Subject: Mobile stand to carry a radiation shield for X-ray staff

Our hospitals' doctors work for hours under fluoroscopy in lead aprons, and their backs suffer. We want a stand on wheels that carries a body apron and a clear face shield, so that the doctor steps in, works and steps out without bearing the weight. We expect to sell 150 a year.

The body needs 1.0 mm lead equivalent and the face 0.5 mm, to IEC 61331. The apron should be at least 1150 mm long. The wearer must move up and down through 600 mm and never feel more than 20 N of weight or lift. They work 1.0 to 1.6 m from the stand's upright, over at least 135 degrees. Staff wear a light vest with a flat steel plate at the breastbone. The shield must couple to that plate, suit plate heights 110 mm apart, and let go when the wearer steps back.

The stand may cover 1500 by 950 mm of floor, pedals included. It must pass doors 2100 mm high, yet in use its overhead gear must clear a person of 1.85 m. Our lifts and floors allow 420 kg. One nurse must be able to set it up, with no push or pull above 200 N when changing its height.

It must not tip with the shield at full reach in any direction. Floors slope towards drains, and the shield must stay where it is left. If whatever balances the weight fails, the shield may not drop more than 100 mm. Everything is wiped daily with disinfectant.

We can pay about 15,000 euros a unit, with little money for tooling. We assume a general machine and fabrication shop, with the usual outside suppliers of castings, mouldings, extrusions, composites, printed parts, coatings and sewn goods.

---

**What hangs, and how far out**

Lead sets the weight. An apron, face panes, shoulder pieces and their frame come to 25.2 kg, so the suspension must give 247 N. The worst case is the shield at the end of its reach. With about 12 kg of trolley and balancer and 12 kg of boom, the moment on the upright is about 720 Nm. This moment decides the base, the column and the boom.

**Through the door, then over the head**

Boom and balancer together are 336 mm deep, from the top of the stop cap to the belly of the cover. A fixed upright that clears a 1.85 m person would stand at least 2186 mm high and fail at the door. The column therefore telescopes: 2050 mm high when down, with four working positions from 550 to 760 mm up. Holes at 410 and 480 mm would clear the head too, but there the hem would touch the floor after about 510 and 580 mm of the wearer's 600. At the lowest position the cover is 2264 mm above the floor.

A motorised lifting column that takes 720 Nm would eat into the price. I use two stock square tubes, 127 mm inside 152.4 mm, in S355. Sixteen PTFE glides in two rows 770 mm apart carry the moment as about 935 N a row. Shims suit each pair of tubes, and a screwed snubber takes up the remaining 0.4 mm a side.

A bought gas spring gives 1265 to 1095 N against 1180 N of lifted weight. With 80 N of rubbing, the hand adds 1180 − 1095 + 80 = 165 N going up and 1265 − 1180 + 80 = 165 N going down. A 12 mm pull pin locks the height. Should the gas spring fail, the pin carries 1180 N at 10 MPa in shear. Two pairs of handles keep one pair near 1 m high at both ends of the lift.

**A base that is its own ballast**

A frame with long legs would need more floor than we have, and ballast besides. One flame-cut steel plate does both jobs: 1220 by 710 mm, 38.1 mm thick, 211 kg. Its front is round because the boom sweeps across the front.

At full reach the overhang moves the centre of gravity of the 376 kg unit about 195 mm along the boom. I estimate that at least 126 mm remains inside the caster contacts, or 376 × 9.81 × 0.126 = 465 Nm. A 25.4 mm plate would save 70 kg, but that weight acts some 200 mm inside the rear tipping line, the nearest one when the boom points sideways, and is worth about 140 Nm there. I keep the thick plate.

Five braked casters stand near the rim, where a shoe reaches the pedals. Six M16 feet level the plate.

**Swinging and rolling, and staying put**

An arm with an elbow would give the reach, but it has a second heavily loaded pivot to drift on a slope. I choose a straight boom on a bought slewing ring, with a trolley inside the boom. The rope runs from 880 to 1797 mm from the upright, and the boom swings 154 degrees between two steel blocks.

The rail is a 66 by 70 mm aluminium extrusion with the trolley channel inside. Under 365 N its outer end slopes by 365 × 1620² / (2 × 69,000 × 930,000) = 0.007. That pulls the trolley outwards with about 3 N, so a spring plunger adds 6 N of drag. A magnet parks the trolley and a draw latch holds the boom. The magnet alone could let the trolley run out at a bystander, so a ball-lock pin goes through the rail just ahead of the parked trolley. In use the pin waits in a second pair of holes, above the channel. Both pairs are about 2 m up with the column down and over 2.5 m with it raised, so the pin is moved before the column goes up and put back once it is down. In between, only the magnet and the drag hold a docked trolley, and the boom is free, as its latch is nearly as high. This stays open: both need catches that work from the floor.

**Balancing 247 N over the whole stroke**

A counterweight would double the mass that the wearer has to start and stop. A spring is light, but its torque rises. Mine is a 38.1 by 1.7 mm strip of about 6 m, which gives 11.8 Nm at the top and 17.9 Nm at the bottom. On a plain drum of 60 mm radius the pull would run from 197 to 298 N. The rope's groove is therefore cut on a cone, from 48 to 72 mm radius: 11.8/0.048 = 246 N and 17.9/0.072 = 249 N. The stroke is 680 mm.

A bought tool balancer would cost less, but its deep body would hang over the wearer. With our own drum and a separate pulley, the drum sits 414 mm towards the column and only a shallow nose is overhead.

If the spring breaks it opens out, presses on a pawl and throws its tooth into a fixed ring of 24 teeth. Pawl and ring are wear steel. A self-locking worm sets the preload. At the top, a quarter turn locks the shield in a nylon socket.

**A frame behind the shoulder**

One bent 25.4 by 3 mm S355 tube comes down behind the wearer's left side, out of the view ahead. The shield hangs 334 mm to the side of that leg, so the stress is 247 × 334 / 1061 = 78 MPa.

Five flat panes of 12 mm lead acrylic meet at mitres, which avoids forming a curved visor. The apron is lead vinyl between washable plies. It hangs from a steel chest plate whose two stays carry its flanks. A magnet on a slider couples to the vest plate, with 127 mm of adjustment.

**Processes for 150 a year**

- Plates are flame or laser cut, then drilled. Tubes are sawn and welded before any plastic goes in.
- The rail's die is cheap for its length, provided the walls are even.
- Caps, blocks and the drum are milled or turned from stock. The drum's pockets are open, so cutters reach them.
- The covers are vacuum formed in ABS with 3 degrees of draft and large radii. An injection mould of that size would load every unit with hundreds of euros in the first year.
- Clips, tray, slider and socket are printed in PA12, with no tooling.
- Fabric is knife-cut from flat patterns and bound.

Casters, feet, gas spring, slewing ring, latch, parking pin, warning sign, bearings, swaged rope and lead sheet are bought.

**Order of assembly**

1. Fit casters and feet to the base, then the post with its glides.
2. Lower the welded column over the post, pin it at the top hole, stick on the warning sign and drop in the gas spring.
3. Fit riser, slewing ring, boom and dock.
4. Build the balancer on its trolley, roll it into the rail, bolt on the stop cap and put the parking pin in its upper holes.
5. Dress the shield frame, clamp it under the lock stem so that it hangs plumb, and set the spring.

**Check against the brief**

- Lead equivalent: met by the sheets, 1.0 and 0.5 mm. Between apron and panes a slit of about 13 mm is backed only by steel plate and tube. To be tested.
- Apron length: met, 1153 mm down the middle and 1180 mm at its raised corners, against 1150. I kept the parked hem 100 mm off the floor, so a column 60 mm shorter would leave only 1093 mm. Those 60 mm of apron, column and push rod cost 20 N more to lift.
- Free movement: met by the suspension at all four column heights, with 550 + 100 = 650 mm at the lowest before the hem touches the floor. Missed for the wearer: from a chin height of about 1.6 m, the hem touches after 1600 − 1160 = 440 mm of the 600. The apron's lower end must be made to fold up.
- Felt weight: with both shoulder shields hung on, the pull may stray to 241 to 259 N where coils touch, at most 12 N off balance before friction. To be tested. Missed without them, as the shield is then about 26 N lighter, so they must be fixed to their arms, which also ends the 190 N below. The fixing, and how they hang clear of the panes, has to be worked out.
- Reach and swing: met, 0.88 to 1.80 m and 154 degrees against 1.0 to 1.6 m and 135.
- Vest: range met, 127 mm against 110. Release missed: the magnet holds with 90 N and the trolley's drag with only 6 N, so the shield would follow the wearer. A release has to be worked out and tested.
- Floor space: met by the base and column, about 1330 by 860 mm with pedals turned out and the pin pulled. The boom and the parked shield hang outside this, 665 + 857 = 1522 mm to the rope alone and 665 + 1819 = 2484 mm to the boom's end, against 1500. The buyer has to say whether they count; if so, the boom must fold or telescope and the parking place must change.
- Door: met, 2050 mm against 2100. Headroom: met, 2264 mm against 1850.
- Mass: met, 376 kg against 420.
- Set-up by one nurse: not shown. Latch and parking pin are 1.9 and 2.0 m up, and each foot takes 80 / 2 = 40 turns to reach the floor. Lower controls, quicker feet and the push to roll the unit have to be worked out.
- Height effort: 165 N each way, or about 190 N with the shoulder shields left on the base, plus the gas spring's own friction. Against 200 N, the first leaves 35 N for that friction, the spring's tolerance and about 4 N per degree of temperature; if they take more, a flatter spring is needed. A spring of 1080 N would ask for 1180 − 1080 + 80 = 180 N going up. Only 2 kg of second line and arresters would again add 20 N, so the gas spring's force must be set anew to suit the weight finally lifted. To be tested.
- Tipping: met at rest on level ground, by the estimate above. With the column up, a push of about 165 N at the boom uses up the margin, so the unit is rolled only with the column down. A warning sign on the column says so, 1.5 m above the floor when the column is up.
- Staying put: to be tested. The spare 3 N of drag covers a slope of under 1 per cent, so the base must be levelled. Only the ring's friction holds the swing; if it drifts, it needs a brake.
- Drop: about 30 mm is expected if the spring breaks. To be tested. Missed if the rope parts: it has no second line, and the shield falls. It needs one, on an arrester that locks within 100 mm. Missed too if the gas spring fails while the column is unpinned, for the column then drops with the shield and needs an arrester of its own. Both arresters have to be worked out and tested. The model still lacks them, the second line, the vest release and the fixing of the shoulder shields, and can't be released without them.
- Disinfectant: to be tested on coatings, ABS, panes and fabric.
- Price: not costed. The manual column, stock sections, formed covers and printed parts serve it; the purpose-made balancer works against it.

One more weak spot: the parked apron clears the base plate by only about 20 mm, so a caster pedal turned towards it would push against the hem. The dock's place or the hem's height has to change before release. Halfway through the locking turn the apron would touch the plate, so the shield is locked before it is docked.

design.py (build123d, millimetres) builds the pieces and their assembly, and ends with product, the parts list, where each made piece names the folder of its shop programs. Its other words: bodies: what moves as one, the first standing still; joins: how the copies of a body hold; joints: a tree, each at 0 in the pose drawn; stops: copies that meet at the end of a range; couples: gears, screws, belts and cables; followers: pushed along until they touch; rolls: how it runs on the floor; springs: their two ends; cables: drawn only; order: each copy with the way it comes from, and how far; show: about six seconds of the product at work; along: threaded on before the wire is fixed; pushed: stays until it is moved on; in_place: wound, tied or threaded where it sits; carries: the load of its use; yearly: how many are made in a year; spec: the ratings, loads, sizes and flows of such a product; turn: leaves its place by turning. Part 1 of 3:

FILE: design.py
"""Mobile suspended X-ray shield: ballast base, telescoping column, rail boom, spring balancer, leaded apron and face shield."""
from math import acos, asin, atan, cos, degrees, pi, radians, sin, tan

from build123d import *


X, Y, Z = Vector(1, 0, 0), Vector(0, 1, 0), Vector(0, 0, 1)
UP, DOWN = (Align.CENTER, Align.CENTER, Align.MIN), (Align.CENTER, Align.CENTER, Align.MAX)
PITCH = {3: 0.5, 4: 0.7, 5: 0.8, 6: 1, 8: 1.25, 10: 1.5, 12: 1.75, 16: 2, 20: 2.5, 22: 1.5}  # ISO threads, coarse but for M22
CORE = {3: 2.5, 4: 3.3, 5: 4.2, 6: 5, 8: 6.8, 10: 8.5, 12: 10.2, 16: 14, 20: 17.5, 22: 20.5}
CLEAR = {3: 3.4, 4: 4.5, 5: 5.5, 6: 6.6, 8: 9, 10: 11}
TIGHT = 0.02  # a dowel's hole is reamed so much under size


def at(point, normal=Z):
    """A place whose z axis points out of the face."""
    return Plane(origin=point, z_dir=normal).location


def polar(radius, angle, z=0):
    return Vector(radius * cos(radians(angle)), radius * sin(radians(angle)), z)


def both(points):
    """Each point and its mirror image across x = 0."""
    return [(side * x, *rest) for x, *rest in points for side in (1, -1)]


# Base
BASE_R, BASE_BACK, BASE_T = 610, 100, 38.1
CASTER_H, CASTER_R, CASTER_TRAIL, CASTER_HEADING, PEDAL_REACH = 132, 50, 35, 40, 115
CASTERS = [(0, -565), *both([(392, -392), (550, 30)])]  # all near the rim, where a shoe reaches their pedals
FEET, FOOT_RAISED, FOOT_PAD, FOOT_L = both([(423, 55), (540, -168), (153, -545)]), 80, 22, 168
EYE_HOLES = both([(255, -458), (255, 45)])
BOX_Y, BOX_W, BOX_D, BOX_H, BOX_LIP, BOX_T = -318, 286, 196, 50, 15, 2
BOX_SCREWS = both([(BOX_W / 2 + 5, side * (BOX_D / 2 + 5)) for side in (1, -1)])
DRAFT, FORM_R = 3, 9  # of the formed covers

# Column: heights from the top of the foot flange
FLANGE, FLANGE_T, FLANGE_SCREWS = 190, 25.4, both([(80, 80), (80, -80)])
COLUMN, POST, WALL, TUBE_R, COLUMN_H, POST_H = 152.4, 127, 4.76, 9.5, 1660, 1590
LIFT, OVERTRAVEL, STEP, PIN_X, PIN_Z, PIN_PULL = 760, 2, 70, -25, 705, 11
GAS_ROD, GAS_L, GAS_D, GAS_STUD, STOP_BOSS_L = 40, 860, 40, 12, 10  # the gas spring gives 1265 to 1095 N against the 1180 N that are lifted; the glides rub with 80 N
GAS_SEAT, GAS_FUNNEL, STRUT_HOLE, STRUT_PLATE_D, STRUT_PLATE_T = 18, 28, 50, 92, 9.53  # it drops in through the head plate, and a funnel centres its rod
STRUT_SCREWS = [polar(35, a) for a in range(0, 360, 90)]
GLIDE_D, GLIDE_T, SHIM_T, GLIDE_ROWS, GLIDE_X = 32, 5.5, 2, (790, 1560), 34  # shims of 0.5 to 3.5, picked to suit the measured tubes, leave 0.4 a side
GLIDES = [Rot(0, 0, turn) * at((x, POST / 2, z), Y) for z in GLIDE_ROWS for turn in range(0, 360, 90) for x in (GLIDE_X, -GLIDE_X)
          if (z, turn, x) != (GLIDE_ROWS[0], 0, -GLIDE_X)]  # the pull pin passes there, on the side that the boom unloads
GLIDES.append(at((-POST / 2, 0, GLIDE_ROWS[1]), -X))  # this one stops the lift
LIFT_STOP = at((-COLUMN / 2, 0, GLIDE_ROWS[1] - GLIDE_D / 2 - 4 - LIFT - OVERTRAVEL), -X)
PIN = at((PIN_X, COLUMN / 2, PIN_Z), Y)
BARREL_D, BARREL_L, CAP_THREAD, CAP_HEAD, CAP_FLATS, COLLAR, PIN_L = 31.75, 57, 24, 14, 24, 5, 84
REST_SLOT, REST_PIN_Z = 3.175, BARREL_L + CAP_HEAD - PIN_PULL + 2  # pulled and given a quarter turn, the pin stays out on its cross pin
SPRING_WIRE, SPRING_D, SPRING_COILS, SPRING_FREE, SPRING_L = 1.2, 15, 7, 42, BARREL_L - CAP_THREAD - COLLAR
SNUB_Z, SNUB_H, SNUB_T, SNUB_OUT = 443, 50.8, 22, 64
SNUB_REST = Pos(0, 14 - SNUB_OUT, SNUB_H / 2)
BOSS_D, BOSS_L, HANDLE_Z, HANDLE_D, HANDLE_L, HANDLE_THREAD, GRIP_L = 41.275, 140, (74, 783), 22.225, 248, 24, 132  # the handles' M16 threads
HEAD, HEAD_T, RISER_T = 222, 31.75, 38.1
STOP_X, STOP_Y, STOP_W, STOP_D, STOP_H = 98.3, 85.2, 25.4, 44.45, 76
LATCH_SCREWS = [at((STOP_W / 2, y, 10), X) for y in (-12, 12)]
LEVER_PIVOT, LEVER_OPEN, LATCH_PIVOT, LATCH_OPEN, LOOP_SHUT, LOOP_L, LOOP_H = (24, -12, 44), 110, (21.5, 5, 64), 135, -91, 58.5, 24  # shut, the loop pulls 2.5 past the lever's centre

# Boom: x along it from the swing axis, z from the underside of the rail
SWING, BOOM_ANGLE = 154, -13
RING_R, RING_SPLIT, RING_BORE, RING_H, RING_SEAT = 100, 75, 50, 20, 9.5
OUTER_BOLTS, INNER_BOLTS = [polar(88, a) for a in range(0, 360, 60)], [polar(62, a) for a in (45, 90, 135, 225, 270, 315)]
MOUNT_T, MOUNT_R, FAN_R, TONGUE, KEEPER = 19.05, 90, 118, 175, at(polar(118, 30, -9.5), polar(1, 30))
RAIL_W, RAIL_H, RAIL_FROM, RAIL_TO, RAIL_WALL, CHANNEL_H, SLOT_W = 66, 70, -85, 1847, 7, 34, 24
RAIL_SCREWS, PLATE_T, REAR_CAP_T = (-60, 30, 120), 12.7, 4.76
REAR_SCREWS = [at((RAIL_FROM, y, RAIL_WALL + PLATE_T / 2), -X) for y in (15, -15)]
CAP_W, CAP_H, CAP_L, CAP_DEPTH, CAP_BOLTS, BUMPER_Z, BUMPER_L = 84, 86, 30, 20, (14, 56), 31, 25
DOCK_X, DOCK_L, DOCK_W, DOCK_H, DOCK_CLAMP_T = 390, 40, 50.8, 31.75, 6.35  # its magnet parks the trolley
MAGNET_SEAT, TAB_D, TAB_T = 5.2, 28.575, 5  # the magnet lies below the face that the tab strikes

# Balancer: x along the boom, y up, z toward the viewer from the backbone; the drum and its drive are drawn about AXIS
DRUM_X, DRUM_DROP, BAR_T, BACK_T, AXIS = 755, 115, 19.05, 12.7, Pos(-9, -26)
BAR_FROM, BAR_TO, BAR_BOLTS, WHEEL_R = 80, 430, [(x, 85) for x in (110, 250, 390)], 16
AXLES = [(x, DRUM_DROP + RAIL_WALL + WHEEL_R) for x in (105, 405)]
BAR_TAIL, BAR_TOP = BAR_FROM - 140, DRUM_DROP + RAIL_WALL + CHANNEL_H - 4  # the tail docks the shield clear of the base
AXLE_BODY, TAB = 15, at((BAR_TAIL, DRUM_DROP + RAIL_WALL + DOCK_H / 2, BAR_T / 2), -X)
PARK_HOLES = [at((DOCK_X + DOCK_L / 2 + TAB_T - BAR_TAIL + BAR_TO + 5, RAIL_W / 2, z), Y) for z in (RAIL_H - RAIL_WALL - 8.5, RAIL_WALL + CHANNEL_H / 2)]  # the parking pin waits in the upper pair, and bars the docked trolley in the lower
DRAG = at((BAR_BOLTS[1][0], BAR_TOP, BAR_T / 2), Y)  # 6 N of drag in the rail keep the trolley where it is left
ROPE_D, ROPE_R, ROPE_X, ROPE_Z, DRUM_TURN = 4, 48, 405, BAR_T / 2, 650
DRUM_R, CUP_R, DRUM_FACE, LAND_R, LAND_END, CUP_FLOOR, DRUM_END = 91, 74, 4, 70, 30.5, 34, 73
GROOVE_W, GROOVE_LEAD, GROOVE_RISE, GROOVE_DEPTH, GROOVE_START, GROOVE_Z = 5, 6.5, 13.3, 8, 1.3, 8.5  # the rope's radius grows from 48 to 72, as the spring's torque does
GROOVE_END = GROOVE_Z + GROOVE_LEAD * DRUM_TURN / 360
ROPE_RATE = radians(ROPE_R + GROOVE_RISE * DRUM_TURN / 720)  # mm of rope a degree, at the middle of the cone
SLEEVE_D, SLEEVE_L, ANCHOR_R, ANCHOR_Z, ANCHOR_SLOT, ANCHOR_W = 7.5, 12, 67.5, 26.5, 4.763, 7.938  # after 1.7 dead turns the rope's sleeve drops into an open pocket
ANCHOR_POCKETS = [(-14, 36, ANCHOR_SLOT, ANCHOR_R - ROPE_D / 2), (SLEEVE_L / 2 + 2.5, SLEEVE_L + 5, ANCHOR_W, ANCHOR_R - SLEEVE_D / 2)]  # middle, length, width, floor
ANCHOR_SCREW = at((SLEEVE_L + 2.2, SLEEVE_D / 2 - ANCHOR_R, ANCHOR_Z), -Y)  # its head keeps the sleeve in while the rope is slack
STRIP_T, STRIP_W, COILS, ARBOR_R, COIL_R = 1.7, 38.1, 22, 16, 67.5  # 11.8 to 17.9 Nm and 640 to 975 MPa over the stroke: 246 to 249 N on the rope
STRIP_Z, HOOK_SLOT, HOOK_DEPTH, HOOK_R, PRELOAD = CUP_FLOOR + 0.5, 2.381, 5, 3, 1260  # the worm winds the spring by so many degrees
TAIL_ANGLE, TAIL_L, HOOK_L, HOOK_LEAD_IN = 35, 20, 10, 1  # the spring's tail runs out to a raked slot in the cup's wall
OUTER_HOOK = Rot(0, 0, -TAIL_ANGLE) * Pos(COIL_R + HOOK_R + HOOK_L, -TAIL_L - HOOK_R)
HOOK_LIP = OUTER_HOOK * Pos(-2, STRIP_T / 2)
BEARING_Z, LID_T, LID_SCREWS = (DRUM_FACE + 2, CUP_FLOOR - 10), 3.04, [polar(82.5, a) for a in range(45, 360, 60)]
# A light spring holds the pawl in. If the power spring breaks, it opens out to the cup's wall, presses on the pawl's nose, and so throws its tooth into the catch ring and keeps it there
PAWL, PAWL_Z, PAWL_W, PAWL_SWING, PAWL_HEEL, PAWL_ARM = Rot(0, 0, 14) * Pos(86, 0), 41.5, 31, 18, 6, 6
PAWL_SLANT = 30  # of the pawl's back, on which its spring pushes outside the pivot
PAWL_BACK = PAWL * Rot(0, 0, PAWL_SLANT)
PAWL_WIRE, PAWL_SPRING_D, PAWL_SPRING_COILS, PAWL_SPRING_FREE, PAWL_SPRING_L, NEST = 0.9, 6, 10, 24, 20, 6.35
CATCH_R, CATCH_TIP, CATCH_ROOT, CATCH_TEETH, CATCH_T = 102, 92.3, 96, 24, 6.35
CATCH_POST_D, CATCH_POST_WALL, CATCH_POSTS = 12.7, 3, [polar(103, a) for a in (0, 65, 135, 190)]
# The drum's pin picks up the stop ring's tab in its second turn, and lays it against the stop pin: that ends the stroke
STOP_TAB, STOP_RING_T, STOP_RING_BORE, STOP_PIN_D, DRUM_PIN_R, STOP_PIN_R, TAB_ANGLE = 12, 3.04, 22.4, 6, 34, 44, -15
DRUM_PIN_LAP, STOP_PIN_LAP = [degrees(asin((STOP_TAB + STOP_PIN_D) / 2 / r)) for r in (DRUM_PIN_R, STOP_PIN_R)]
RING_TURN = DRUM_TURN - 360 + 2 * DRUM_PIN_LAP
DRUM_PIN, STOP_PIN = polar(DRUM_PIN_R, TAB_ANGLE - DRUM_PIN_LAP), polar(STOP_PIN_R, TAB_ANGLE - RING_TURN - STOP_PIN_LAP)
MODULE, TEETH, WORM_R, WORM_GAP, GEAR_W, BACKLASH, HUB_R, WORM_TILT = 1.5, 34, 9, 1, 12, 0.2, 15, Rot(0, 0, 18)
WORM_ROOT, LEAD_ANGLE = WORM_R - 1.25 * MODULE, degrees(atan(MODULE / 2 / WORM_R))
WORM_Y, WORM_Z, WORM_L, WORM_TO, SOCKET, SOCKET_DEPTH = -MODULE * TEETH / 2 - WORM_R, -34.5, 40, 105, 6.06, 8
BLOCK_X, BLOCK_W, BLOCK_H, BLOCK_SCREWS, BRIDGE_T = 38, 19.05, 34.925, (-48, 14), 4.76
WORM_SCREWS = both([(BLOCK_X, y) for y in BLOCK_SCREWS])
HUB_PIN_Z, HUB_PLAY, LOCK_L, DRUM_LOCK, KEY_HOLE_Y = -20, 0.8, 25, polar(36, 75), -24
PULLEY_R, PULLEY_Y = 32, 32
GUARD = (ROPE_X + 8, PULLEY_Y)  # a pin keeps the rope on the pulley
# Twist lock: heights from its mouth. A funnel turns the stem's pins into their slots; a quarter turn lifts them over the ledge against the rubber stop, into a notch
LOCK_Y, LOCK_R, LOCK_H, LOCK_BORE, TRACK_R, GUIDE_D, LOCK_EAR, LOCK_SCREWS = -32.5, 22, 28, 26, 19, 10, 20, both([(30, 19)])
FUNNEL_H, LOCK_PIN_D, LOCK_PIN_Z, LEDGE_RISE, NOTCH_RISE, BUFFER_Z, BUFFER_T = 8, 5, 13, 1.2, 0.5, 17.5, 5
COVER_REAR, COVER_FRONT, COVER_TOP, COVER_BOTTOM, COVER_R, COVER_T = -128, 450, 108, -32, 119, 2.5
SEAM, FAR_SEAM, NEAR_DEPTH, SPACER_L, FORM_SCATTER = -0.5, -1, 81, 45, 0.4  # the cover screws bear on the wall as it is formed, a little thicker than drawn
FAR_DEPTH = FAR_SEAM + BACK_T + SPACER_L + COVER_T
BRACKET_T, BRACKET_W, BRACKET_FOOT, BRACKET_L, BRACKET_HOLE, COVER_SCREW_Z = 4.76, 18, 26, 44, 16, 40
BRACKET_IN = COVER_T + 2 * BRACKET_T / cos(radians(DRAFT)) + (2 * BRACKET_T - SEAM) * tan(radians(DRAFT))
BRACKETS = [Pos(COVER_FRONT - BRACKET_IN, y) for y in (75, 6)] + [Pos(COVER_REAR + BRACKET_IN, 30) * Rot(0, 0, 180)]
BRACKET_LEG = Pos(0, 0, BRACKET_T * 2) * Rot(0, -DRAFT, 0) * at((BRACKET_T * 2, 0, COVER_SCREW_Z - BRACKET_T * 2), X)

# Shield: z from the front of the yoke, on the rope's axis, facing -y
SHIELD_ANGLE, HANGER_H, HANGER_BACK, TUBE_D, TUBE_WALL, BEND_R = 72, 526, 205, 25.4, 3, 63.5
CLAMP_W, CLAMP_L, CLAMP_TOP, CLAMP_CAP, CLAMP_GAP, CLAMP_SCREWS = 48, 44, 26, 18, 1, both([(18.5, 13), (18.5, -13)])
STEM_THREAD, STEM_D, STEM_OUT, STEM_BORE, SWIVEL_D, SWIVEL_SEAT, SWIVEL_T = 12, 25, 3.5, 8.4, 16, 16.06, 5  # the shield turns on a thrust bearing in the stem
SET_SCREW = at((0, CLAMP_TOP - 7.5, -CLAMP_L / 2), -Z)  # keeps the lock stem from unscrewing
YOKE_Y, TILT, YOKE_FRONT, YOKE_HALF, YOKE_END = -34, 40, 142, 264, 280
YOKE = Pos(0, YOKE_Y) * Rot(TILT, 0, 0)
CHEEK = (YOKE_HALF - YOKE_FRONT) / cos(pi / 4)
EAR = YOKE_END - (YOKE_HALF - YOKE_FRONT)
EAR_TIP = EAR + 14
FACETS = [Pos(-YOKE_HALF, YOKE_HALF - YOKE_FRONT) * Rot(0, 0, -90), Pos(-(YOKE_HALF + YOKE_FRONT) / 2, (YOKE_HALF - YOKE_FRONT) / 2) * Rot(0, 0, -45), Pos(),
          Pos((YOKE_HALF + YOKE_FRONT) / 2, (YOKE_HALF - YOKE_FRONT) / 2) * Rot(0, 0, 45), Pos(YOKE_HALF, YOKE_HALF - YOKE_FRONT) * Rot(0, 0, 90)]
FRONT_LUGS, CHEEK_LUGS, EAR_LUGS, LUG_Z, LUG_R = (-93, 93), (-42, 42), (42, 130), 36, 11
SHEET_T, BAND_TOP, PANE_T, PANE_FROM, PANE_TO, EAR_TOP = 4.76, 32, 12, 20, 174, 18
EAR_R, PANE_WASHER = 8, 3
CLIP_L, CLIP_WALL, CLIP_TOP, CLIP_SKIRT, CLIP_SINK, CLIP_SCREWS = 32, 4, 7, 14, 4, (9, 24)
CLIP_HOLES = 2 * [[polar(s, angle) for s in CLIP_SCREWS for angle in (22.5, 157.5)]] + [[polar(CLIP_SCREWS[1], angle)] for angle in (157.5, 22.5)]
PANE_MID = SHEET_T / 2 + PANE_T / 2
MITRE = tan(pi / 8)
CORNERS = [Pos(side * (x + PANE_MID * a), y - PANE_MID * b, PANE_TO) * Rot(0, 0, side * turn)
           for x, y, a, b, turn in ((YOKE_FRONT, 0, MITRE, 1, 22.5), (YOKE_HALF, YOKE_HALF - YOKE_FRONT, 1, MITRE, 67.5)) for side in (1, -1)]
WING, WING_RISE = degrees(atan(cos(radians(TILT)))), sin(radians(TILT)) / (1 + cos(radians(TILT)) ** 2) ** 0.5
FABRIC_T, LEAD_T = 0.5, 3  # lead vinyl of 4.3 g/cm3 and 1 mm lead equivalent, between two plies of washable nylon
CHEST_R, CLOTH_T, FLANK_R, WING_L, FLANK_L, HEM, BINDING, TAPE_T = 40, LEAD_T + 2 * FABRIC_T, 50, 94, 112, -1160, 9, 0.6
CHEST_FLAT = YOKE_FRONT - (CHEST_R - TUBE_D / 2) * tan(radians(WING / 2))
CHEST = Plane((0, YOKE_Y - TUBE_D / 2 - SHEET_T, 0), -X, Y).location
CHEST_WING = CHEST_FLAT + radians(WING) * (CHEST_R + SHEET_T / 2)
STAY_TOP, STAY_W, HORN_TOP, HORN_X, STAY_GAP = -175, 26, -105, 42, 2  # the chest plate's stays carry the apron's flanks on hook and loop tape
STAY_L = WING_L - STAY_GAP / cos(radians(WING))
CHEST_BENDS = [(CHEST_FLAT, WING, CHEST_R), (CHEST_WING + STAY_L, 90 - WING, FLANK_R - SHEET_T)]
APRON_SCREWS, TRAY_SCREWS = both([(x, -76) for x in (22, 66, 110)]), both([(44, -62), (44, -210)])
APRON_BAR_W, APRON_BAR_T, APRON_GRIP = 20, 1.9, 0.9 * CLOTH_T  # the bar squeezes the apron by a tenth, down to its spacers
ARM_D, ARM_FROM, ARM_BEND, ARM_TIP, ARM_SCREWS = 12.7, -12, 168, 200, [(w, -40 + w * WING_RISE) for w in (14, 42)]
FLAP_TOP, FLAP_H, FLAP_W, FLAP_FOOT, FLAP_GAP = -44, 200, 135, 98, 4.5
TRAY_Y, TRAY_W, TRAY_END, TRAY_H, TRAY_FLOOR, ROD_D, ROD_X, ROD_Z = -140, 110, 12, 16, 3.3, 6.35, 14, 10
SLIDER_W, SLIDER_L, SLIDER_H, MARKS, MARK_PITCH = 54, 40, 18, 11, 12.7
TRAY_ROOM = SLIDER_L + (MARKS - 1) * MARK_PITCH
WEBBING_D, WEBBING_L, WEBBING_T = 20, 315, 1  # a closed sleeve, sewn shut at its top, by which a shoulder shield hangs on its arm
SHOULDERS = [Pos(-196, -180, TAPE_T) * Rot(0, 0, -7) * Pos(-32 * n, 17.5 * n, n * (CLOTH_T + 2 * TAPE_T)) for n in range(2)]  # laid on the base


# Features
def drill(d, depth):
    Cylinder(d / 2, depth, align=DOWN, mode=Mode.SUBTRACT)


def tap(d, depth):
    """A blind thread, drilled three pitches deeper."""
    drill(d, depth)
    drill(CORE[d], depth + 3 * PITCH[d])


def countersink(d, depth):
    drill(CLEAR[d], depth)
    Cone(d / 2, 1.12 * d, 0.62 * d, align=DOWN, mode=Mode.SUBTRACT)


def turned(*profile):
    """Revolves (radius, z) corners about z."""
    with BuildPart() as body:
        with BuildSketch(Plane.XZ):
            Polygon(*profile, align=None)
        revolve(axis=Axis.Z)
    return body.part


def sleeve(outside, bore, length):
    return turned((bore / 2, 0), (outside / 2, 0), (outside / 2, length), (bore / 2, length))


def outline(*corners):
    """A face through (x, y) or (x, y, radius) corners."""
    with BuildSketch() as sketch:
        points = [c[:2] for c in corners]
        area = sum(x0 * y1 - x1 * y0 for (x0, y0), (x1, y1) in zip(points, points[1:] + points[:1]))
        Polygon(*(points if area > 0 else points[::-1]), align=None)
        for x, y, radius in [c for c in corners if len(c) == 3]:
            fillet(sketch.vertices().sort_by_distance((x, y))[0], radius)
    return sketch.face()


def symmetric(*corners):
    return outline(*corners, *[(-x, *rest) for x, *rest in reversed(corners)])


def folded(blank, t, bends):
    """Rolls both sides of a blank of thickness t upward; bends are (x where it starts, angle, inner radius)."""
    place, x, parts = Location(), 0, []
    for start, angle, radius in [*bends, (1000, 0, 0)]:
        flat = blank & Solid.make_box(start - x, 4000, 100, Plane((x, -2000, -50)))
        parts += [place * solid for solid in flat.solids()]
        for face in flat.faces().filter_by(Axis.X).filter_by_position(Axis.X, start - 0.01, start + 0.01):
            parts.append(place * Solid.revolve(face, angle, Axis((start, 0, t + radius), -Y)))
        x = start + radians(angle) * (radius + t / 2)
        place *= Pos(start, 0, t + radius) * Rot(0, -angle, 0) * Pos(-x, 0, -t - radius)
    return Part() + parts + [part.mirror(Plane.YZ) for part in parts]

def binding(flat, lined=True):
    """The tape that is sewn round the edge of a cloth panel."""
    edge = flat.outer_wire()
    with BuildPart() as tape:
        extrude(Pos(0, 0, -TAPE_T) * Face(edge.offset_2d(TAPE_T)), CLOTH_T + TAPE_T * (1 + lined), dir=Z)
        extrude(Face(edge), CLOTH_T, dir=Z, mode=Mode.SUBTRACT)
        extrude(Face(edge.offset_2d(-BINDING)), 2 * CLOTH_T, both=True, mode=Mode.SUBTRACT)
    return tape.part


def bent(points, d, radius, wall=0):
    with BuildPart() as tube:
        with BuildLine() as path:
            FilletPolyline(*points, radius=radius)
        with BuildSketch(Plane(origin=points[0], z_dir=points[1] - points[0])):
            Circle(d / 2)
            if wall:
                Circle(d / 2 - wall, mode=Mode.SUBTRACT)
        sweep(path=path.line)
    return tube.part


def dome(rim, depth, inset=0):
    """The drafted body of a formed cover that stands on its rim."""
    with BuildPart() as body:
        with BuildSketch():
            add(rim)
            if inset:
                offset(amount=-inset)
        extrude(amount=depth - inset, taper=DRAFT)
        fillet(body.faces().sort_by(Axis.Z)[-1].edges(), FORM_R - inset)
    return body.part

# Base
def make_base_plate():  # too wide for the mill, so its top edge stays square
    with BuildPart() as plate:
        with BuildSketch() as sketch:
            Circle(BASE_R)
            split(bisect_by=Plane.XZ.offset(-BASE_BACK))
            fillet(sketch.vertices().group_by(Axis.Y)[-1], 50)
        extrude(amount=-BASE_T)
        with Locations(*FEET):
            drill(16, BASE_T)
        with Locations(*EYE_HOLES):
            drill(12, BASE_T)
        with Locations(*FLANGE_SCREWS):
            tap(10, 23)
        with Locations((0, BOX_Y)), Locations(*BOX_SCREWS):
            tap(5, 10)
        with Locations(*[at((*xy, -BASE_T), -Z) for xy in CASTERS]):
            tap(12, 22)
    return plate.part


def toolbox_rim():
    return symmetric((BOX_W / 2, BOX_D / 2, 18), (BOX_W / 2, -BOX_D / 2, 18))


def make_toolbox_cover():
    with BuildPart() as cover:
        Box(BOX_W + 2 * BOX_LIP, BOX_D + 2 * BOX_LIP, BOX_T, align=UP)
        add(dome(toolbox_rim(), BOX_H))
        add(dome(toolbox_rim(), BOX_H, BOX_T), mode=Mode.SUBTRACT)
        with Locations((0, 0, BOX_T)), Locations(*BOX_SCREWS):
            drill(CLEAR[5], BOX_T)
    return cover.part


# Column
def square_tube(size, length):
    with BuildSketch() as section:
        RectangleRounded(size, size, TUBE_R)
        RectangleRounded(size - 2 * WALL, size - 2 * WALL, TUBE_R - WALL, mode=Mode.SUBTRACT)
    extrude(section.sketch, length)


def make_foot_flange():
    with BuildPart() as flange:
        with BuildSketch():
            RectangleRounded(FLANGE, FLANGE, 5)
        extrude(amount=-FLANGE_T)
        drill(10.5, GAS_SEAT)
        Cone(4, GAS_FUNNEL / 2, GAS_FUNNEL / 2 - 4, align=DOWN, mode=Mode.SUBTRACT)
        with Locations(*FLANGE_SCREWS):
            drill(CLEAR[10], FLANGE_T)
            drill(17.5, 10.4)
    return flange.part


def make_post():
    with BuildPart() as post:
        square_tube(POST, POST_H)
        with Locations(*GLIDES):
            drill(12, WALL)
        with Locations(*[at((PIN_X, POST / 2, PIN_Z + lift), Y) for lift in (0, *range(LIFT - 3 * STEP, LIFT + 1, STEP))]):
            drill(13, WALL)
    return post.part


def make_glide():
    return turned((0, -8), (5.5, -8), (6.04, -7.5), (6.04, 0), (GLIDE_D / 2, 0), (GLIDE_D / 2, GLIDE_T - 2), (GLIDE_D / 2 - 2, GLIDE_T), (0, GLIDE_T))


def make_column():
    with BuildPart() as column:
        square_tube(COLUMN, COLUMN_H)
        with Locations(PIN):
            drill(12.3, WALL)
        with Locations(at((-COLUMN / 2, 0, SNUB_Z), -X)):
            drill(13, WALL)
        with Locations(LIFT_STOP):
            drill(8.5, WALL)
    return column.part


def make_stop_boss():
    return sleeve(19.05, 8, STOP_BOSS_L)


def make_push_rod():  # from the gas spring to the strut plate
    length = COLUMN_H + HEAD_T - GAS_ROD - GAS_L
    with BuildPart() as rod:
        Cylinder(19.05 / 2, length, align=DOWN)
        with Locations(at((0, 0, 0)), at((0, 0, -length), -Z)):
            tap(10, 16)
    return rod.part


def make_head_plate():
    with BuildPart() as plate:
        with BuildSketch():
            RectangleRounded(HEAD, HEAD, 4)
        extrude(amount=-HEAD_T)
        drill(STRUT_HOLE, HEAD_T)
        with Locations(*OUTER_BOLTS, *STRUT_SCREWS):
            tap(8, 20)
    return plate.part


def make_strut_plate():  # screwed down with the column pinned at its top hole, where the gas spring is 5 short of its full length
    with BuildPart() as plate:
        Cylinder(STRUT_PLATE_D / 2, STRUT_PLATE_T, align=DOWN)
        drill(CLEAR[10], STRUT_PLATE_T)
        with Locations(*STRUT_SCREWS):
            drill(CLEAR[8], STRUT_PLATE_T)
    return plate.part


def make_handle_boss():
    with BuildPart() as boss:
        Cylinder(BOSS_D / 2, BOSS_L)
        with Locations(*[at(side * Z * BOSS_L / 2, side * Z) for side in (1, -1)]):
            tap(16, HANDLE_THREAD + 4)
    return boss.part


def make_handle():
    r = HANDLE_D / 2
    return turned((0, -HANDLE_THREAD), (6.5, -HANDLE_THREAD), (8, 1.5 - HANDLE_THREAD), (8, -4), (6.6, -4), (6.6, 0), (r, 0), (r, HANDLE_L - 1), (r - 1, HANDLE_L), (0, HANDLE_L))


def make_pin_barrel():
    with BuildPart() as barrel:
        add(sleeve(BARREL_D, CORE[20], BARREL_L))
        with Locations((0, 0, BARREL_L)):
            drill(20, CAP_THREAD + 4)
    return barrel.part


def barrel_cap_blank():
    return turned((4.1, -CAP_THREAD), (8.4, -CAP_THREAD), (10, 1.6 - CAP_THREAD), (10, -4), (8.3, -4), (8.3, 0), (14, 0), (14, CAP_HEAD - 0.5), (13.5, CAP_HEAD), (4.1, CAP_HEAD))


def make_barrel_cap():
    with BuildPart() as cap:
        add(barrel_cap_blank())
        with Locations(*[(0, side * CAP_FLATS, 0) for side in (1, -1)]):  # for a 24 mm spanner
            Box(CAP_FLATS, CAP_FLATS, CAP_HEAD, align=UP, mode=Mode.SUBTRACT)
        with Locations((0, 0, CAP_HEAD)):
            Box(REST_SLOT, CAP_FLATS, PIN_PULL, align=DOWN, mode=Mode.SUBTRACT)
    return cap.part


def pull_pin_blank():
    stop = BARREL_L - CAP_THREAD - PIN_PULL
    return turned((0, -21), (4.5, -21), (6, -19.5), (6, 0), (8.5, 0), (8.5, COLLAR), (5.7, COLLAR), (5.7, stop), (4, stop), (4, PIN_L - 1), (3, PIN_L), (0, PIN_L))


def make_pull_pin():
    with BuildPart() as pin:
        add(pull_pin_blank())
        with Locations(at((0, 4, REST_PIN_Z), Y)):
            drill(3 - TIGHT, 8)
    return pin.part


def make_pin_spring():
    return sleeve(SPRING_D, SPRING_D - 2 * SPRING_WIRE, SPRING_L)


def make_snubber_block():
    """Wraps the front left corner of the column, which is its origin."""
    with BuildPart() as block:
        add(Solid.extrude(outline((-SNUB_T, -SNUB_OUT, 3), (28, -SNUB_OUT, 3), (28, 0), (0, 0, TUBE_R), (0, COLUMN / 2 + 20), (-SNUB_T, COLUMN / 2 + 20, 3)), Z * SNUB_H).moved(Pos(0, 0, -SNUB_H / 2)))
        with Locations(at((-SNUB_T, COLUMN / 2, 0), -X)):
            drill(12, SNUB_T)
        with Locations(SNUB_REST):
            tap(10, 18)
    return block.part


def make_riser():
    with BuildPart() as riser:
        with BuildSketch():
            Circle(RING_R + 3)
            add(symmetric((HEAD / 2, 0, 4), (HEAD / 2, -HEAD / 2, 4)))
            Circle(RING_BORE, mode=Mode.SUBTRACT)
        extrude(amount=-RISER_T)
        with Locations(*OUTER_BOLTS):
            drill(CLEAR[8], RISER_T)
    return riser.part


def make_stop_block(latched=False):
    with BuildPart() as block:
        Box(STOP_W, STOP_D, STOP_H, align=UP)
        if latched:
            with Locations(*LATCH_SCREWS):
                tap(5, 12)
    return block.part


def make_latch_block():
    return make_stop_block(latched=True)


# Boom
def make_boom_mount():
    with BuildPart() as mount:
        with BuildSketch() as sketch:
            Circle(FAN_R)
            for side in (1, -1):  # the shoulders that meet the stop blocks
                shoulder = polar(1, side * (90 - BOOM_ANGLE))
                split(bisect_by=Plane(origin=shoulder * (STOP_Y - STOP_D / 2), z_dir=-shoulder))
            with Locations((-FAN_R, 0)):
                Rectangle(2 * FAN_R, 2 * FAN_R, mode=Mode.SUBTRACT)
            Circle(MOUNT_R)
            add(outline((0, -38), (TONGUE, -38, 5), (TONGUE, 38, 5), (0, 38)))
        extrude(amount=-MOUNT_T)
        with Locations(*INNER_BOLTS):
            drill(CLEAR[8], MOUNT_T)
            drill(14, 8.05)
        with Locations(*[at((x, 0, -MOUNT_T), -Z) for x in RAIL_SCREWS]):
            countersink(10, MOUNT_T)
        with Locations(KEEPER * Pos(0, 0, 1)):
            drill(10, 25)
    return mount.part


def make_keeper_pin():  # the latch's loop hooks into its groove
    return turned((0, -22), (4.5, -22), (5.015, -21.5), (5.015, 2.5), (3, 2.5), (3, 6.5), (5.015, 6.5), (5.015, 9), (4, 10), (0, 10))


def rail_section():
    inside = RAIL_W - 2 * RAIL_WALL
    with BuildSketch() as section:
        RectangleRounded(RAIL_W, RAIL_H, 3, align=UP[1:])
        with Locations((0, RAIL_WALL)):  # trolley channel
            RectangleRounded(inside, CHANNEL_H, 0.5, align=UP[1:], mode=Mode.SUBTRACT)
        Rectangle(SLOT_W, RAIL_WALL, align=UP[1:], mode=Mode.SUBTRACT)
        with Locations((0, RAIL_H - RAIL_WALL)):
            RectangleRounded(inside, 17, 2, align=DOWN[1:], mode=Mode.SUBTRACT)
        with Locations(*both([(RAIL_W / 2, CAP_BOLTS[0])])):  # key slots
            RectangleRounded(5, 5, 1, mode=Mode.SUBTRACT)
        with Locations(*both([(RAIL_W / 2, RAIL_H - RAIL_WALL)])):  # a fine line along each side
            Circle(1, mode=Mode.SUBTRACT)
    return section.face()


def make_rail():
    with BuildPart() as rail:
        extrude(Plane.YZ.offset(RAIL_FROM) * rail_section(), RAIL_TO - RAIL_FROM, dir=X)
        with Locations(*PARK_HOLES):
            drill(8.2, RAIL_W)
        with Locations(*[at((RAIL_TO - CAP_DEPTH / 2, -RAIL_W / 2, z), -Y) for z in CAP_BOLTS]):
            drill(CLEAR[8], RAIL_W)
    return rail.part


def make_top_plate():
    with BuildPart() as plate:
        with BuildSketch(Plane.XY.offset(RAIL_WALL)):
            Polygon((RAIL_FROM, -25), (TONGUE - 25, -25), (TONGUE - 25, 25), (RAIL_FROM, 25), align=None)
        extrude(amount=PLATE_T)
        with Locations(*[(x, 0, RAIL_WALL + PLATE_T) for x in RAIL_SCREWS]):
            drill(10, PLATE_T)
        with Locations(*REAR_SCREWS):
            tap(5, 10)
    return plate.part


def make_rear_cap():
    with BuildPart() as cap:
        with BuildSketch(Plane.YZ.offset(RAIL_FROM)):
            RectangleRounded(RAIL_W, RAIL_H, 3, align=UP[1:])
        extrude(amount=-REAR_CAP_T)
        with Locations(*[place * Pos(0, 0, REAR_CAP_T) for place in REAR_SCREWS]):
            drill(CLEAR[5], REAR_CAP_T)
    return cap.part


def cap_pocket(beyond):
    return symmetric((RAIL_W / 2 + 0.5, -beyond), (RAIL_W / 2 + 0.5, RAIL_H + 0.6, 3.3))


def make_stop_cap():
    """Its mouth is z = 0; the rail's underside is y = 0."""
    with BuildPart() as cap:
        with BuildSketch():
            RectangleRounded(CAP_W, CAP_H, 3, align=UP[1:])
        extrude(amount=-CAP_L)
        extrude(cap_pocket(1), -CAP_DEPTH, mode=Mode.SUBTRACT)
        with Locations(*[at((CAP_W / 2, y, -CAP_DEPTH / 2), X) for y in CAP_BOLTS]):
            drill(8, CAP_W)
            drill(CLEAR[8], CAP_W / 2)
            drill(14.5, 4)
        with Locations(at((0, BUMPER_Z, -CAP_L), -Z)):
            drill(CLEAR[6], CAP_L)
            drill(16, 4)
    return cap.part


def make_dock():
    with BuildPart() as dock:
        Box(DOCK_L, DOCK_W, DOCK_H, align=UP)
        with Locations(at((0, 0, 0), -Z)):
            tap(6, 16)
        with Locations(at((DOCK_L / 2, 0, DOCK_H / 2), X)):
            drill(25.4, MAGNET_SEAT)
    return dock.part


def make_dock_clamp():
    with BuildPart() as clamp:
        with BuildSketch():
            RectangleRounded(DOCK_L, DOCK_W, 4)
        extrude(amount=-DOCK_CLAMP_T)
        with Locations(at((0, 0, -DOCK_CLAMP_T), -Z)):
            countersink(6, DOCK_CLAMP_T)
    return clamp.part


# Trolley and balancer
def make_trolley_bar():
    lips = DRUM_DROP + RAIL_WALL + 2
    with BuildPart() as bar:
        extrude(outline((BAR_FROM, 70, 4), (BAR_TO - 22, 70, 4), (BAR_TO - 22, 98, 6), (BAR_TO, 98, 3), (BAR_TO, BAR_TOP, 2), (BAR_TAIL, BAR_TOP, 2), (BAR_TAIL, lips, 2), (BAR_FROM, lips, 6)), BAR_T)
        with Locations(*[(*xy, BAR_T) for xy in AXLES]):
            drill(12, BAR_T)
        with Locations(*[(*xy, BAR_T) for xy in BAR_BOLTS]):
            drill(8, BAR_T)
        with Locations(TAB):
            tap(5, 10)
        with Locations(DRAG):
            tap(8, 19)
    return bar.part


def make_docking_tab():
    with BuildPart() as tab:
        Cylinder(TAB_D / 2, TAB_T, align=DOWN)
        countersink(5, TAB_T)
    return tab.part


def make_axle():
    b = AXLE_BODY
    end = [(6.015, b - 0.5), (5.5, b), (3.995, b), (3.995, b + 7.1), (3, b + 7.1), (3, b + 7.9), (3.995, b + 7.9), (3.995, b + 9.2), (3.5, b + 9.7), (0, b + 9.7)]
    return turned(*[(r, -z) for r, z in reversed(end)], *end)


def roller(rim, half):
    """A wheel with this rim round the seat of a 608 bearing, which lies from z = 0 to 7, behind a lip."""
    return turned((9.5, 3.5 - half), *rim, (11.1, 3.5 + half), (10.7, 2.3 + half), (10.7, 7.1), (10.97, 7.1), (10.97, 0), (9.5, 0))


def make_wheel():
    return roller([(WHEEL_R - 1, -3.5), (WHEEL_R, -2.5), (WHEEL_R, 9.5), (WHEEL_R - 1, 10.5)], 7)


def pulley_blank():
    return roller([(PULLEY_R + 4, -2.5), (PULLEY_R + 4, 9.5)], 6)


def make_pulley():
    with BuildPart() as pulley:
        add(pulley_blank())
        with BuildSketch(Plane.XZ), Locations((PULLEY_R - ROPE_D / 2, 3.5)):
            SlotOverall(20, GROOVE_W, align=(Align.MIN, Align.CENTER))
        revolve(axis=Axis.Z, mode=Mode.SUBTRACT)
    return pulley.part


def make_backbone():
    front, foot, notch, roof = COVER_FRONT - 8, LOCK_Y + 8, LOCK_R + 0.5, LOCK_Y + LOCK_H + 0.5
    with BuildPart() as plate:
        extrude(outline((-118, 47, 8), (73, 100, 8), (front, 100, 8), (front, foot, 4), (ROPE_X + notch, foot), (ROPE_X + notch, roof, 1), (ROPE_X - notch, roof, 1),
                        (ROPE_X - notch, foot), (356, foot, 8), (324, 20, 20), (103, 20, 10), (103, -38, 8), (30, -108, 30), (-60, -108, 30), (-118, -50, 8)), -BACK_T)
        with Locations(AXIS):
            drill(17.1, BACK_T)
            with Locations(DRUM_LOCK):
                drill(8, BACK_T)
            with Locations(*CATCH_POSTS):
                drill(6, BACK_T)
            with Locations(STOP_PIN):
                drill(STOP_PIN_D - TIGHT, BACK_T)
            with Locations(WORM_TILT), Locations(*WORM_SCREWS):
                drill(5, BACK_T)
        with Locations(*BAR_BOLTS):
            drill(CLEAR[8], BACK_T)
        with Locations((ROPE_X - PULLEY_R, PULLEY_Y)):
            drill(8, BACK_T)
        with Locations(GUARD):
            drill(6 - TIGHT, BACK_T)
        with Locations(*BRACKETS), Locations((-BRACKET_HOLE, 0)):
            drill(CLEAR[5], BACK_T)
        with Locations((ROPE_X, LOCK_Y)), Locations(*LOCK_SCREWS):
            drill(5, BACK_T)
    return plate.part


def arbor_blank():
    end, top, r = -BACK_T - BLOCK_H - BRIDGE_T, STRIP_Z + STRIP_W, 8.495
    return turned((0, end), (7.5, end), (r, end + 1), (r, CUP_FLOOR), (10.5, CUP_FLOOR), (10.5, STRIP_Z), (ARBOR_R, STRIP_Z), (ARBOR_R, top - 0.5), (ARBOR_R - 0.5, top), (0, top))


def make_arbor():
    with BuildPart() as arbor:
        add(arbor_blank())
        with BuildSketch(Plane.YZ.offset(ARBOR_R)), Locations((0, (CUP_FLOOR + DRUM_END) / 2)):  # slot for the spring's inner hook
            SlotCenterToCenter(DRUM_END - CUP_FLOOR, HOOK_SLOT, rotation=90)
        extrude(amount=-HOOK_DEPTH, mode=Mode.SUBTRACT)
        with Locations(WORM_TILT * at((0, 9, HUB_PIN_Z), Y)):
            drill(5 - TIGHT, 18)
    return arbor.part


def groove_floor(z):
    return ROPE_R - ROPE_D / 2 + (z - GROOVE_Z) * GROOVE_RISE / GROOVE_LEAD


def groove_angle(z):
    return 90 + 360 * (z - GROOVE_Z) / GROOVE_LEAD

def drum_blank():
    """Cone, land for the dead turns, spring cup and the seat of two 6003 bearings."""
    cone_end = GROOVE_END - GROOVE_W / 2 - 0.1
    small, large = groove_floor(DRUM_FACE) + GROOVE_DEPTH, groove_floor(cone_end) + GROOVE_DEPTH
    return turned((15, DRUM_FACE), (small, DRUM_FACE), (large, cone_end), (LAND_R, cone_end), (LAND_R, LAND_END), (DRUM_R, LAND_END), (DRUM_R, DRUM_END),
                  (CUP_R, DRUM_END), (CUP_R, CUP_FLOOR), (17.49, CUP_FLOOR), (17.49, BEARING_Z[0]), (15, BEARING_Z[0]))


def drum_windows():
    """Openings in the cup's wall, for the spring's hook, the pawl and the pawl's spring: (place, width along the wall, width across it, floor)."""
    seat, nest = PAWL_HEEL + PAWL_SPRING_L, DRUM_END - NEST
    return [(HOOK_LIP * Pos(0, -6.5), 13, 40, CUP_FLOOR + 0.2),
            (PAWL_BACK * Rot(0, 0, PAWL_SWING) * Pos(9, PAWL_HEEL - 5.5), 13, 30, PAWL_Z), (PAWL * Pos(-6, PAWL_HEEL - 13), 26, 34, PAWL_Z),
            (PAWL_BACK * Pos(PAWL_ARM, seat - 16), 32, NEST, nest), (PAWL_BACK * Pos(PAWL_ARM, seat - NEST / 2), NEST, 2 * NEST, nest)]

def make_drum():
    section = outline((0, -GROOVE_W / 2), (16, -GROOVE_W / 2), (16, GROOVE_W / 2), (0, GROOVE_W / 2))
    with BuildPart() as drum:
        add(drum_blank())
        for stretch in range(5):  # the rope's groove, three turns of a right-hand conical helix that runs out at both ends
            heights = [GROOVE_START + (stretch + k / 16) * 3 / 5 * GROOVE_LEAD for k in range(17)]
            loft([Rot(0, 0, groove_angle(z)) * Plane.XZ.location * Pos(groove_floor(z), z) * section for z in heights], mode=Mode.SUBTRACT)
        for x, length, width, floor in ANCHOR_POCKETS:
            with BuildSketch(Plane.XZ.offset(floor)), Locations((x, ANCHOR_Z)):
                RectangleRounded(length, width, ANCHOR_SLOT / 2 - 0.01)
            extrude(amount=10, mode=Mode.SUBTRACT)
        for place, along, across, floor in drum_windows():
            with BuildSketch(Plane.XY.offset(floor)), Locations(place):
                RectangleRounded(across, along, NEST / 2 - 0.01)
            extrude(amount=DRUM_END - floor, mode=Mode.SUBTRACT)
        chamfer(drum.edges().sort_by_distance(HOOK_LIP.position + Z * DRUM_END)[0], HOOK_LEAD_IN)
        with Locations(ANCHOR_SCREW):
            tap(4, 11)
        with Locations(at(DRUM_LOCK + Z * DRUM_FACE, -Z)):
            drill(CLEAR[8], 10)
        with Locations(at(DRUM_PIN + Z * DRUM_FACE, -Z)):
            drill(STOP_PIN_D - TIGHT, 14)
        with Locations(PAWL * Pos(0, 0, PAWL_Z)):
            drill(5 - TIGHT, PAWL_Z - LAND_END)
        with Locations((0, 0, DRUM_END)), Locations(*LID_SCREWS):
            tap(3, 9)
    return drum.part


def make_drum_lid():
    with BuildPart() as lid:
        Cylinder(DRUM_R, LID_T, align=DOWN)
        with Locations(*LID_SCREWS):
            countersink(3, LID_T)
        with Locations(PAWL):
            drill(5.1, LID_T)
    return lid.part


def make_stop_ring():
    with BuildPart() as ring:
        with BuildSketch():
            Circle(18)
            add(outline((0, -STOP_TAB / 2), (STOP_PIN_R + 4, -STOP_TAB / 2, 2), (STOP_PIN_R + 4, STOP_TAB / 2, 2), (0, STOP_TAB / 2)))
            Circle(STOP_RING_BORE / 2, mode=Mode.SUBTRACT)
        extrude(amount=STOP_RING_T)
    return ring.part


def power_spring_path():
    """The centre line: a hook in the arbor, clockwise half coils, a tail with a hook in the cup's wall."""
    first, last = ARBOR_R + STRIP_T / 2 + 1.2, COIL_R
    step = (last - first) / (2 * COILS)
    radii = [first + (n + 0.5) * step for n in range(2 * COILS)]
    lean = asin(HOOK_R / (radii[0] - HOOK_R))
    with BuildLine():
        path = [Line((ARBOR_R - HOOK_DEPTH + 0.3, 0), ((radii[0] - HOOK_R) * cos(lean) - step / 2, 0))]
        for radius, angle in [(HOOK_R, 90 + degrees(lean)), (radii[0], 180 - degrees(lean)), *[(r, 180) for r in radii[1:]], (COIL_R, TAIL_ANGLE)]:
            path.append(JernArc(path[-1] @ 1, path[-1] % 1, radius, -angle))
        path.append(Line(path[-1] @ 1, path[-1] @ 1 + path[-1] % 1 * TAIL_L))
        path.append(JernArc(path[-1] @ 1, path[-1] % 1, HOOK_R, 90))
        path.append(Line(path[-1] @ 1, OUTER_HOOK.position))
    return [line.edge() for line in path]


def make_power_spring():
    path = power_spring_path()
    with BuildPart() as spring:
        with BuildSketch():
            trace(path, line_width=STRIP_T)
        extrude(amount=STRIP_W)
    return spring.part


def make_pawl():
    tooth, throat, nose, heel = (3.8, -17.6, 0.5), (-5, -12.3, 4.4), (-18.4, -15, 2.5), (-9, PAWL_HEEL, 0.5)
    back = Vector(PAWL_ARM + PAWL_SPRING_D / 2, PAWL_HEEL).rotate(Axis.Z, PAWL_SLANT)
    with BuildPart() as pawl:
        extrude(outline(tooth, (back.X, back.Y, 0.5), (-PAWL_HEEL * tan(radians(PAWL_SLANT / 2)), PAWL_HEEL, 4.4), heel, nose, throat), PAWL_W)
        with Locations((0, 0, PAWL_W)):
            drill(5.2, PAWL_W)
    return pawl.part


def make_pawl_spring():
    return sleeve(PAWL_SPRING_D, PAWL_SPRING_D - 2 * PAWL_WIRE, PAWL_SPRING_L)


def make_catch_ring():
    with BuildSketch() as notch:
        with BuildLine():
            root = CenterArc((0, 0), CATCH_ROOT, 2, 5)
            Polyline(root @ 1, polar(CATCH_TIP - 0.3, 14), polar(CATCH_TIP - 0.3, 2), root @ 0)
        make_face()
    with BuildPart() as ring:
        with BuildSketch():
            Circle(CATCH_R)
            for post in CATCH_POSTS:
                add(Plane(post, post, Z) * outline((-6, -18), (6.5, -6, 6), (6.5, 6, 6), (-6, 18)))
            Circle(CATCH_TIP, mode=Mode.SUBTRACT)
            with PolarLocations(0, CATCH_TEETH):
                add(notch.sketch, mode=Mode.SUBTRACT)
        extrude(amount=-CATCH_T)
        with Locations(*CATCH_POSTS):
            drill(CLEAR[6], CATCH_T)
    return ring.part


def make_catch_post():
    return sleeve(CATCH_POST_D, CATCH_POST_D - 2 * CATCH_POST_WALL, PAWL_Z)


def worm_blank():
    tip, collar, shoulder, start = WORM_R + MODULE, WORM_ROOT - 0.1, BLOCK_X - BLOCK_W / 2 - 0.1, -BLOCK_X - BLOCK_W / 2
    return turned((0, start), (5.5, start), (5.98, start + 0.5), (5.98, -shoulder), (collar, -shoulder), (collar, -WORM_L / 2), (tip, -WORM_L / 2), (tip, WORM_L / 2),
                  (collar, WORM_L / 2), (collar, shoulder), (5.98, shoulder), (5.98, WORM_TO - 0.5), (5.5, WORM_TO), (0, WORM_TO))


def make_worm():
    lead = pi * MODULE
    with BuildPart() as worm:
        add(worm_blank())
        gap = Plane.XZ * symmetric((WORM_GAP / 2, WORM_ROOT), (WORM_GAP / 2 + 4 * tan(radians(20)), WORM_ROOT + 4)).rotate(Axis.Z, -90)
        turn = Solid.sweep(gap, Wire(Edge.make_helix(lead, lead, WORM_R)), is_frenet=True)
        for n in range(-5, 5):
            add(Pos(0, 0, n * lead) * turn, mode=Mode.SUBTRACT)
        with Locations((0, 0, WORM_TO)):
            drill(6, 12)
        with BuildSketch(Plane.XY.offset(WORM_TO)):  # for a 6 mm hexagon key
            RegularPolygon(SOCKET / 2, 6, major_radius=False)
        extrude(amount=-SOCKET_DEPTH, mode=Mode.SUBTRACT)
    return worm.part


def worm_wheel_blank():
    tip, face = MODULE * (TEETH / 2 + 1), -BACK_T - HUB_PLAY
    return turned((8.5, WORM_Z - GEAR_W / 2), (tip, WORM_Z - GEAR_W / 2), (tip, WORM_Z + GEAR_W / 2), (HUB_R, WORM_Z + GEAR_W / 2), (HUB_R, face), (8.5, face))


def make_worm_wheel():
    pitch_r = MODULE * TEETH / 2
    base, root, tip = pitch_r * cos(radians(20)), pitch_r - 1.25 * MODULE, pitch_r + MODULE
    involute = lambda r: degrees(tan(acos(base / r)) - acos(base / r))
    half = lambda r: 90 / TEETH - degrees(BACKLASH / 2 / pitch_r) + involute(pitch_r) - involute(r)
    radii, twist = [base + (tip + 0.2 - base) * k / 4 for k in range(5)], degrees(GEAR_W * tan(radians(LEAD_ANGLE)) / pitch_r)
    with BuildSketch() as tooth:
        with BuildLine():
            flanks = [Spline(*[polar(r, side * half(r)) for r in radii]) for side in (1, -1)]
            Line(flanks[0] @ 1, flanks[1] @ 1)
            Polyline(flanks[0] @ 0, polar(root - 0.5, half(base)), polar(root - 0.5, -half(base)), flanks[1] @ 0)
        make_face()
    with BuildSketch() as gear:
        Circle(root)
        with PolarLocations(0, TEETH, start_angle=-twist / 2):
            add(tooth.sketch)
    with BuildPart() as wheel:
        add(Solid.extrude_linear_with_rotation(Pos(0, 0, WORM_Z - GEAR_W / 2) * gear.face(), (0, 0, 0), Z * GEAR_W, twist))
        Cylinder(HUB_R, -WORM_Z, align=DOWN)
        add(worm_wheel_blank(), mode=Mode.INTERSECT)
        with Locations(at((0, HUB_R, HUB_PIN_Z), Y)):
            drill(5, 2 * HUB_R)
    return wheel.part


def make_worm_block():
    with BuildPart() as block:
        with Locations((0, sum(BLOCK_SCREWS) / 2, -BACK_T)):
            Box(BLOCK_W, BLOCK_SCREWS[1] - BLOCK_SCREWS[0] + 16, BLOCK_H, align=DOWN)
        with Locations(*[(0, y, -BACK_T) for y in BLOCK_SCREWS]):
            drill(CLEAR[5], BLOCK_H)
        with Locations(at((BLOCK_W / 2, WORM_Y, WORM_Z), X)):
            drill(12, BLOCK_W)
    return block.part


def make_bridge():
    with BuildPart() as bridge:
        with BuildSketch():
            with Locations((0, sum(BLOCK_SCREWS) / 2)):
                RectangleRounded(2 * BLOCK_X + BLOCK_W, BLOCK_SCREWS[1] - BLOCK_SCREWS[0] + 16, 4)
        extrude(amount=-BRIDGE_T)
        drill(17.1, BRIDGE_T)
        with Locations(*WORM_SCREWS):
            drill(CLEAR[5], BRIDGE_T)
    return bridge.part


def lock_track():
    """The way of one of the stem's pins: up at +x, and round to -y, which turns the hanger away from the drum."""
    r, ledge, roof = LOCK_PIN_D / 2 + 0.2, LOCK_PIN_Z - LOCK_PIN_D / 2 + LEDGE_RISE, BUFFER_Z + 1
    with BuildPart() as track:
        loft([Rot(0, 0, a) * Plane.XZ.location * outline((10, -2), (LOCK_R, -2), *[(x, FUNNEL_H * (88 - abs(a)) / 80) for x in (LOCK_R, 10)]) for a in range(-88, 89, 16)])
        extrude(Plane.YZ.offset(10) * outline((3.5, -1), (-3.5, -1), (-3.5, ledge - 2), (-10, ledge + 0.5), (-10, roof - 1), (3.5, roof - 1)), LOCK_R, dir=X)
        revolve(Rot(0, 0, -90) * Plane.XZ.location * outline((9, ledge), (LOCK_R + 1, ledge), (LOCK_R + 1, roof), (9, roof)), Axis.Z, 85)
        with BuildSketch(Plane.XZ), Locations((0, LOCK_PIN_Z + NOTCH_RISE - LOCK_PIN_D / 2)):
            RectangleRounded(2 * r, 7, r - 0.1, align=UP[1:])
        extrude(amount=LOCK_R)
        Cylinder(TRACK_R, 2 * LOCK_H, mode=Mode.INTERSECT)
    return track.part


def make_lock_socket():  # its round-edged nylon throat guides the rope
    roof, lip, track = BUFFER_Z + BUFFER_T, (LOCK_H - BUFFER_Z - BUFFER_T) / 2 - 0.1, lock_track()
    with BuildPart() as socket:
        with BuildSketch(Plane.XZ):
            add(outline((LOCK_BORE / 2 + 2, 0), (LOCK_R, 0, 1), (LOCK_R, LOCK_H), (GUIDE_D / 2, LOCK_H, lip), (GUIDE_D / 2, roof, lip), (LOCK_BORE / 2, roof), (LOCK_BORE / 2, 4, 6)))
        revolve(axis=Axis.Z)
        with BuildSketch(Plane.XZ.offset(-ROPE_Z)):
            add(symmetric((LOCK_SCREWS[0][0] + 7, 9, 4), (LOCK_SCREWS[0][0] + 7, LOCK_H - 0.5, 4)))
        ears = extrude(amount=LOCK_EAR, mode=Mode.PRIVATE)
        add(ears - Cylinder(LOCK_R - 1, LOCK_H, align=UP, mode=Mode.PRIVATE))
        with PolarLocations(0, 2):
            add(track, mode=Mode.SUBTRACT)
        with Locations(*[at((x, ROPE_Z - LOCK_EAR, z), -Y) for x, z in LOCK_SCREWS]):
            drill(CLEAR[5], LOCK_EAR)
    return socket.part


def make_cover_bracket():
    t, lean = BRACKET_T, radians(DRAFT)
    with BuildPart() as bracket:
        with BuildSketch(Plane.XZ):
            with BuildLine():
                bend = CenterArc((0, 2 * t), 1.5 * t, -90, 90 + DRAFT)
                Line((-BRACKET_FOOT, t / 2), bend @ 0)
                Line(bend @ 1, bend @ 1 + Vector(-sin(lean), cos(lean)) * BRACKET_L)
            trace(line_width=t)
        extrude(amount=BRACKET_W / 2, both=True)
        with Locations((-BRACKET_HOLE, 0, t)):
            drill(CLEAR[5], t)
        with Locations(BRACKET_LEG):
            drill(4, t)
    return bracket.part
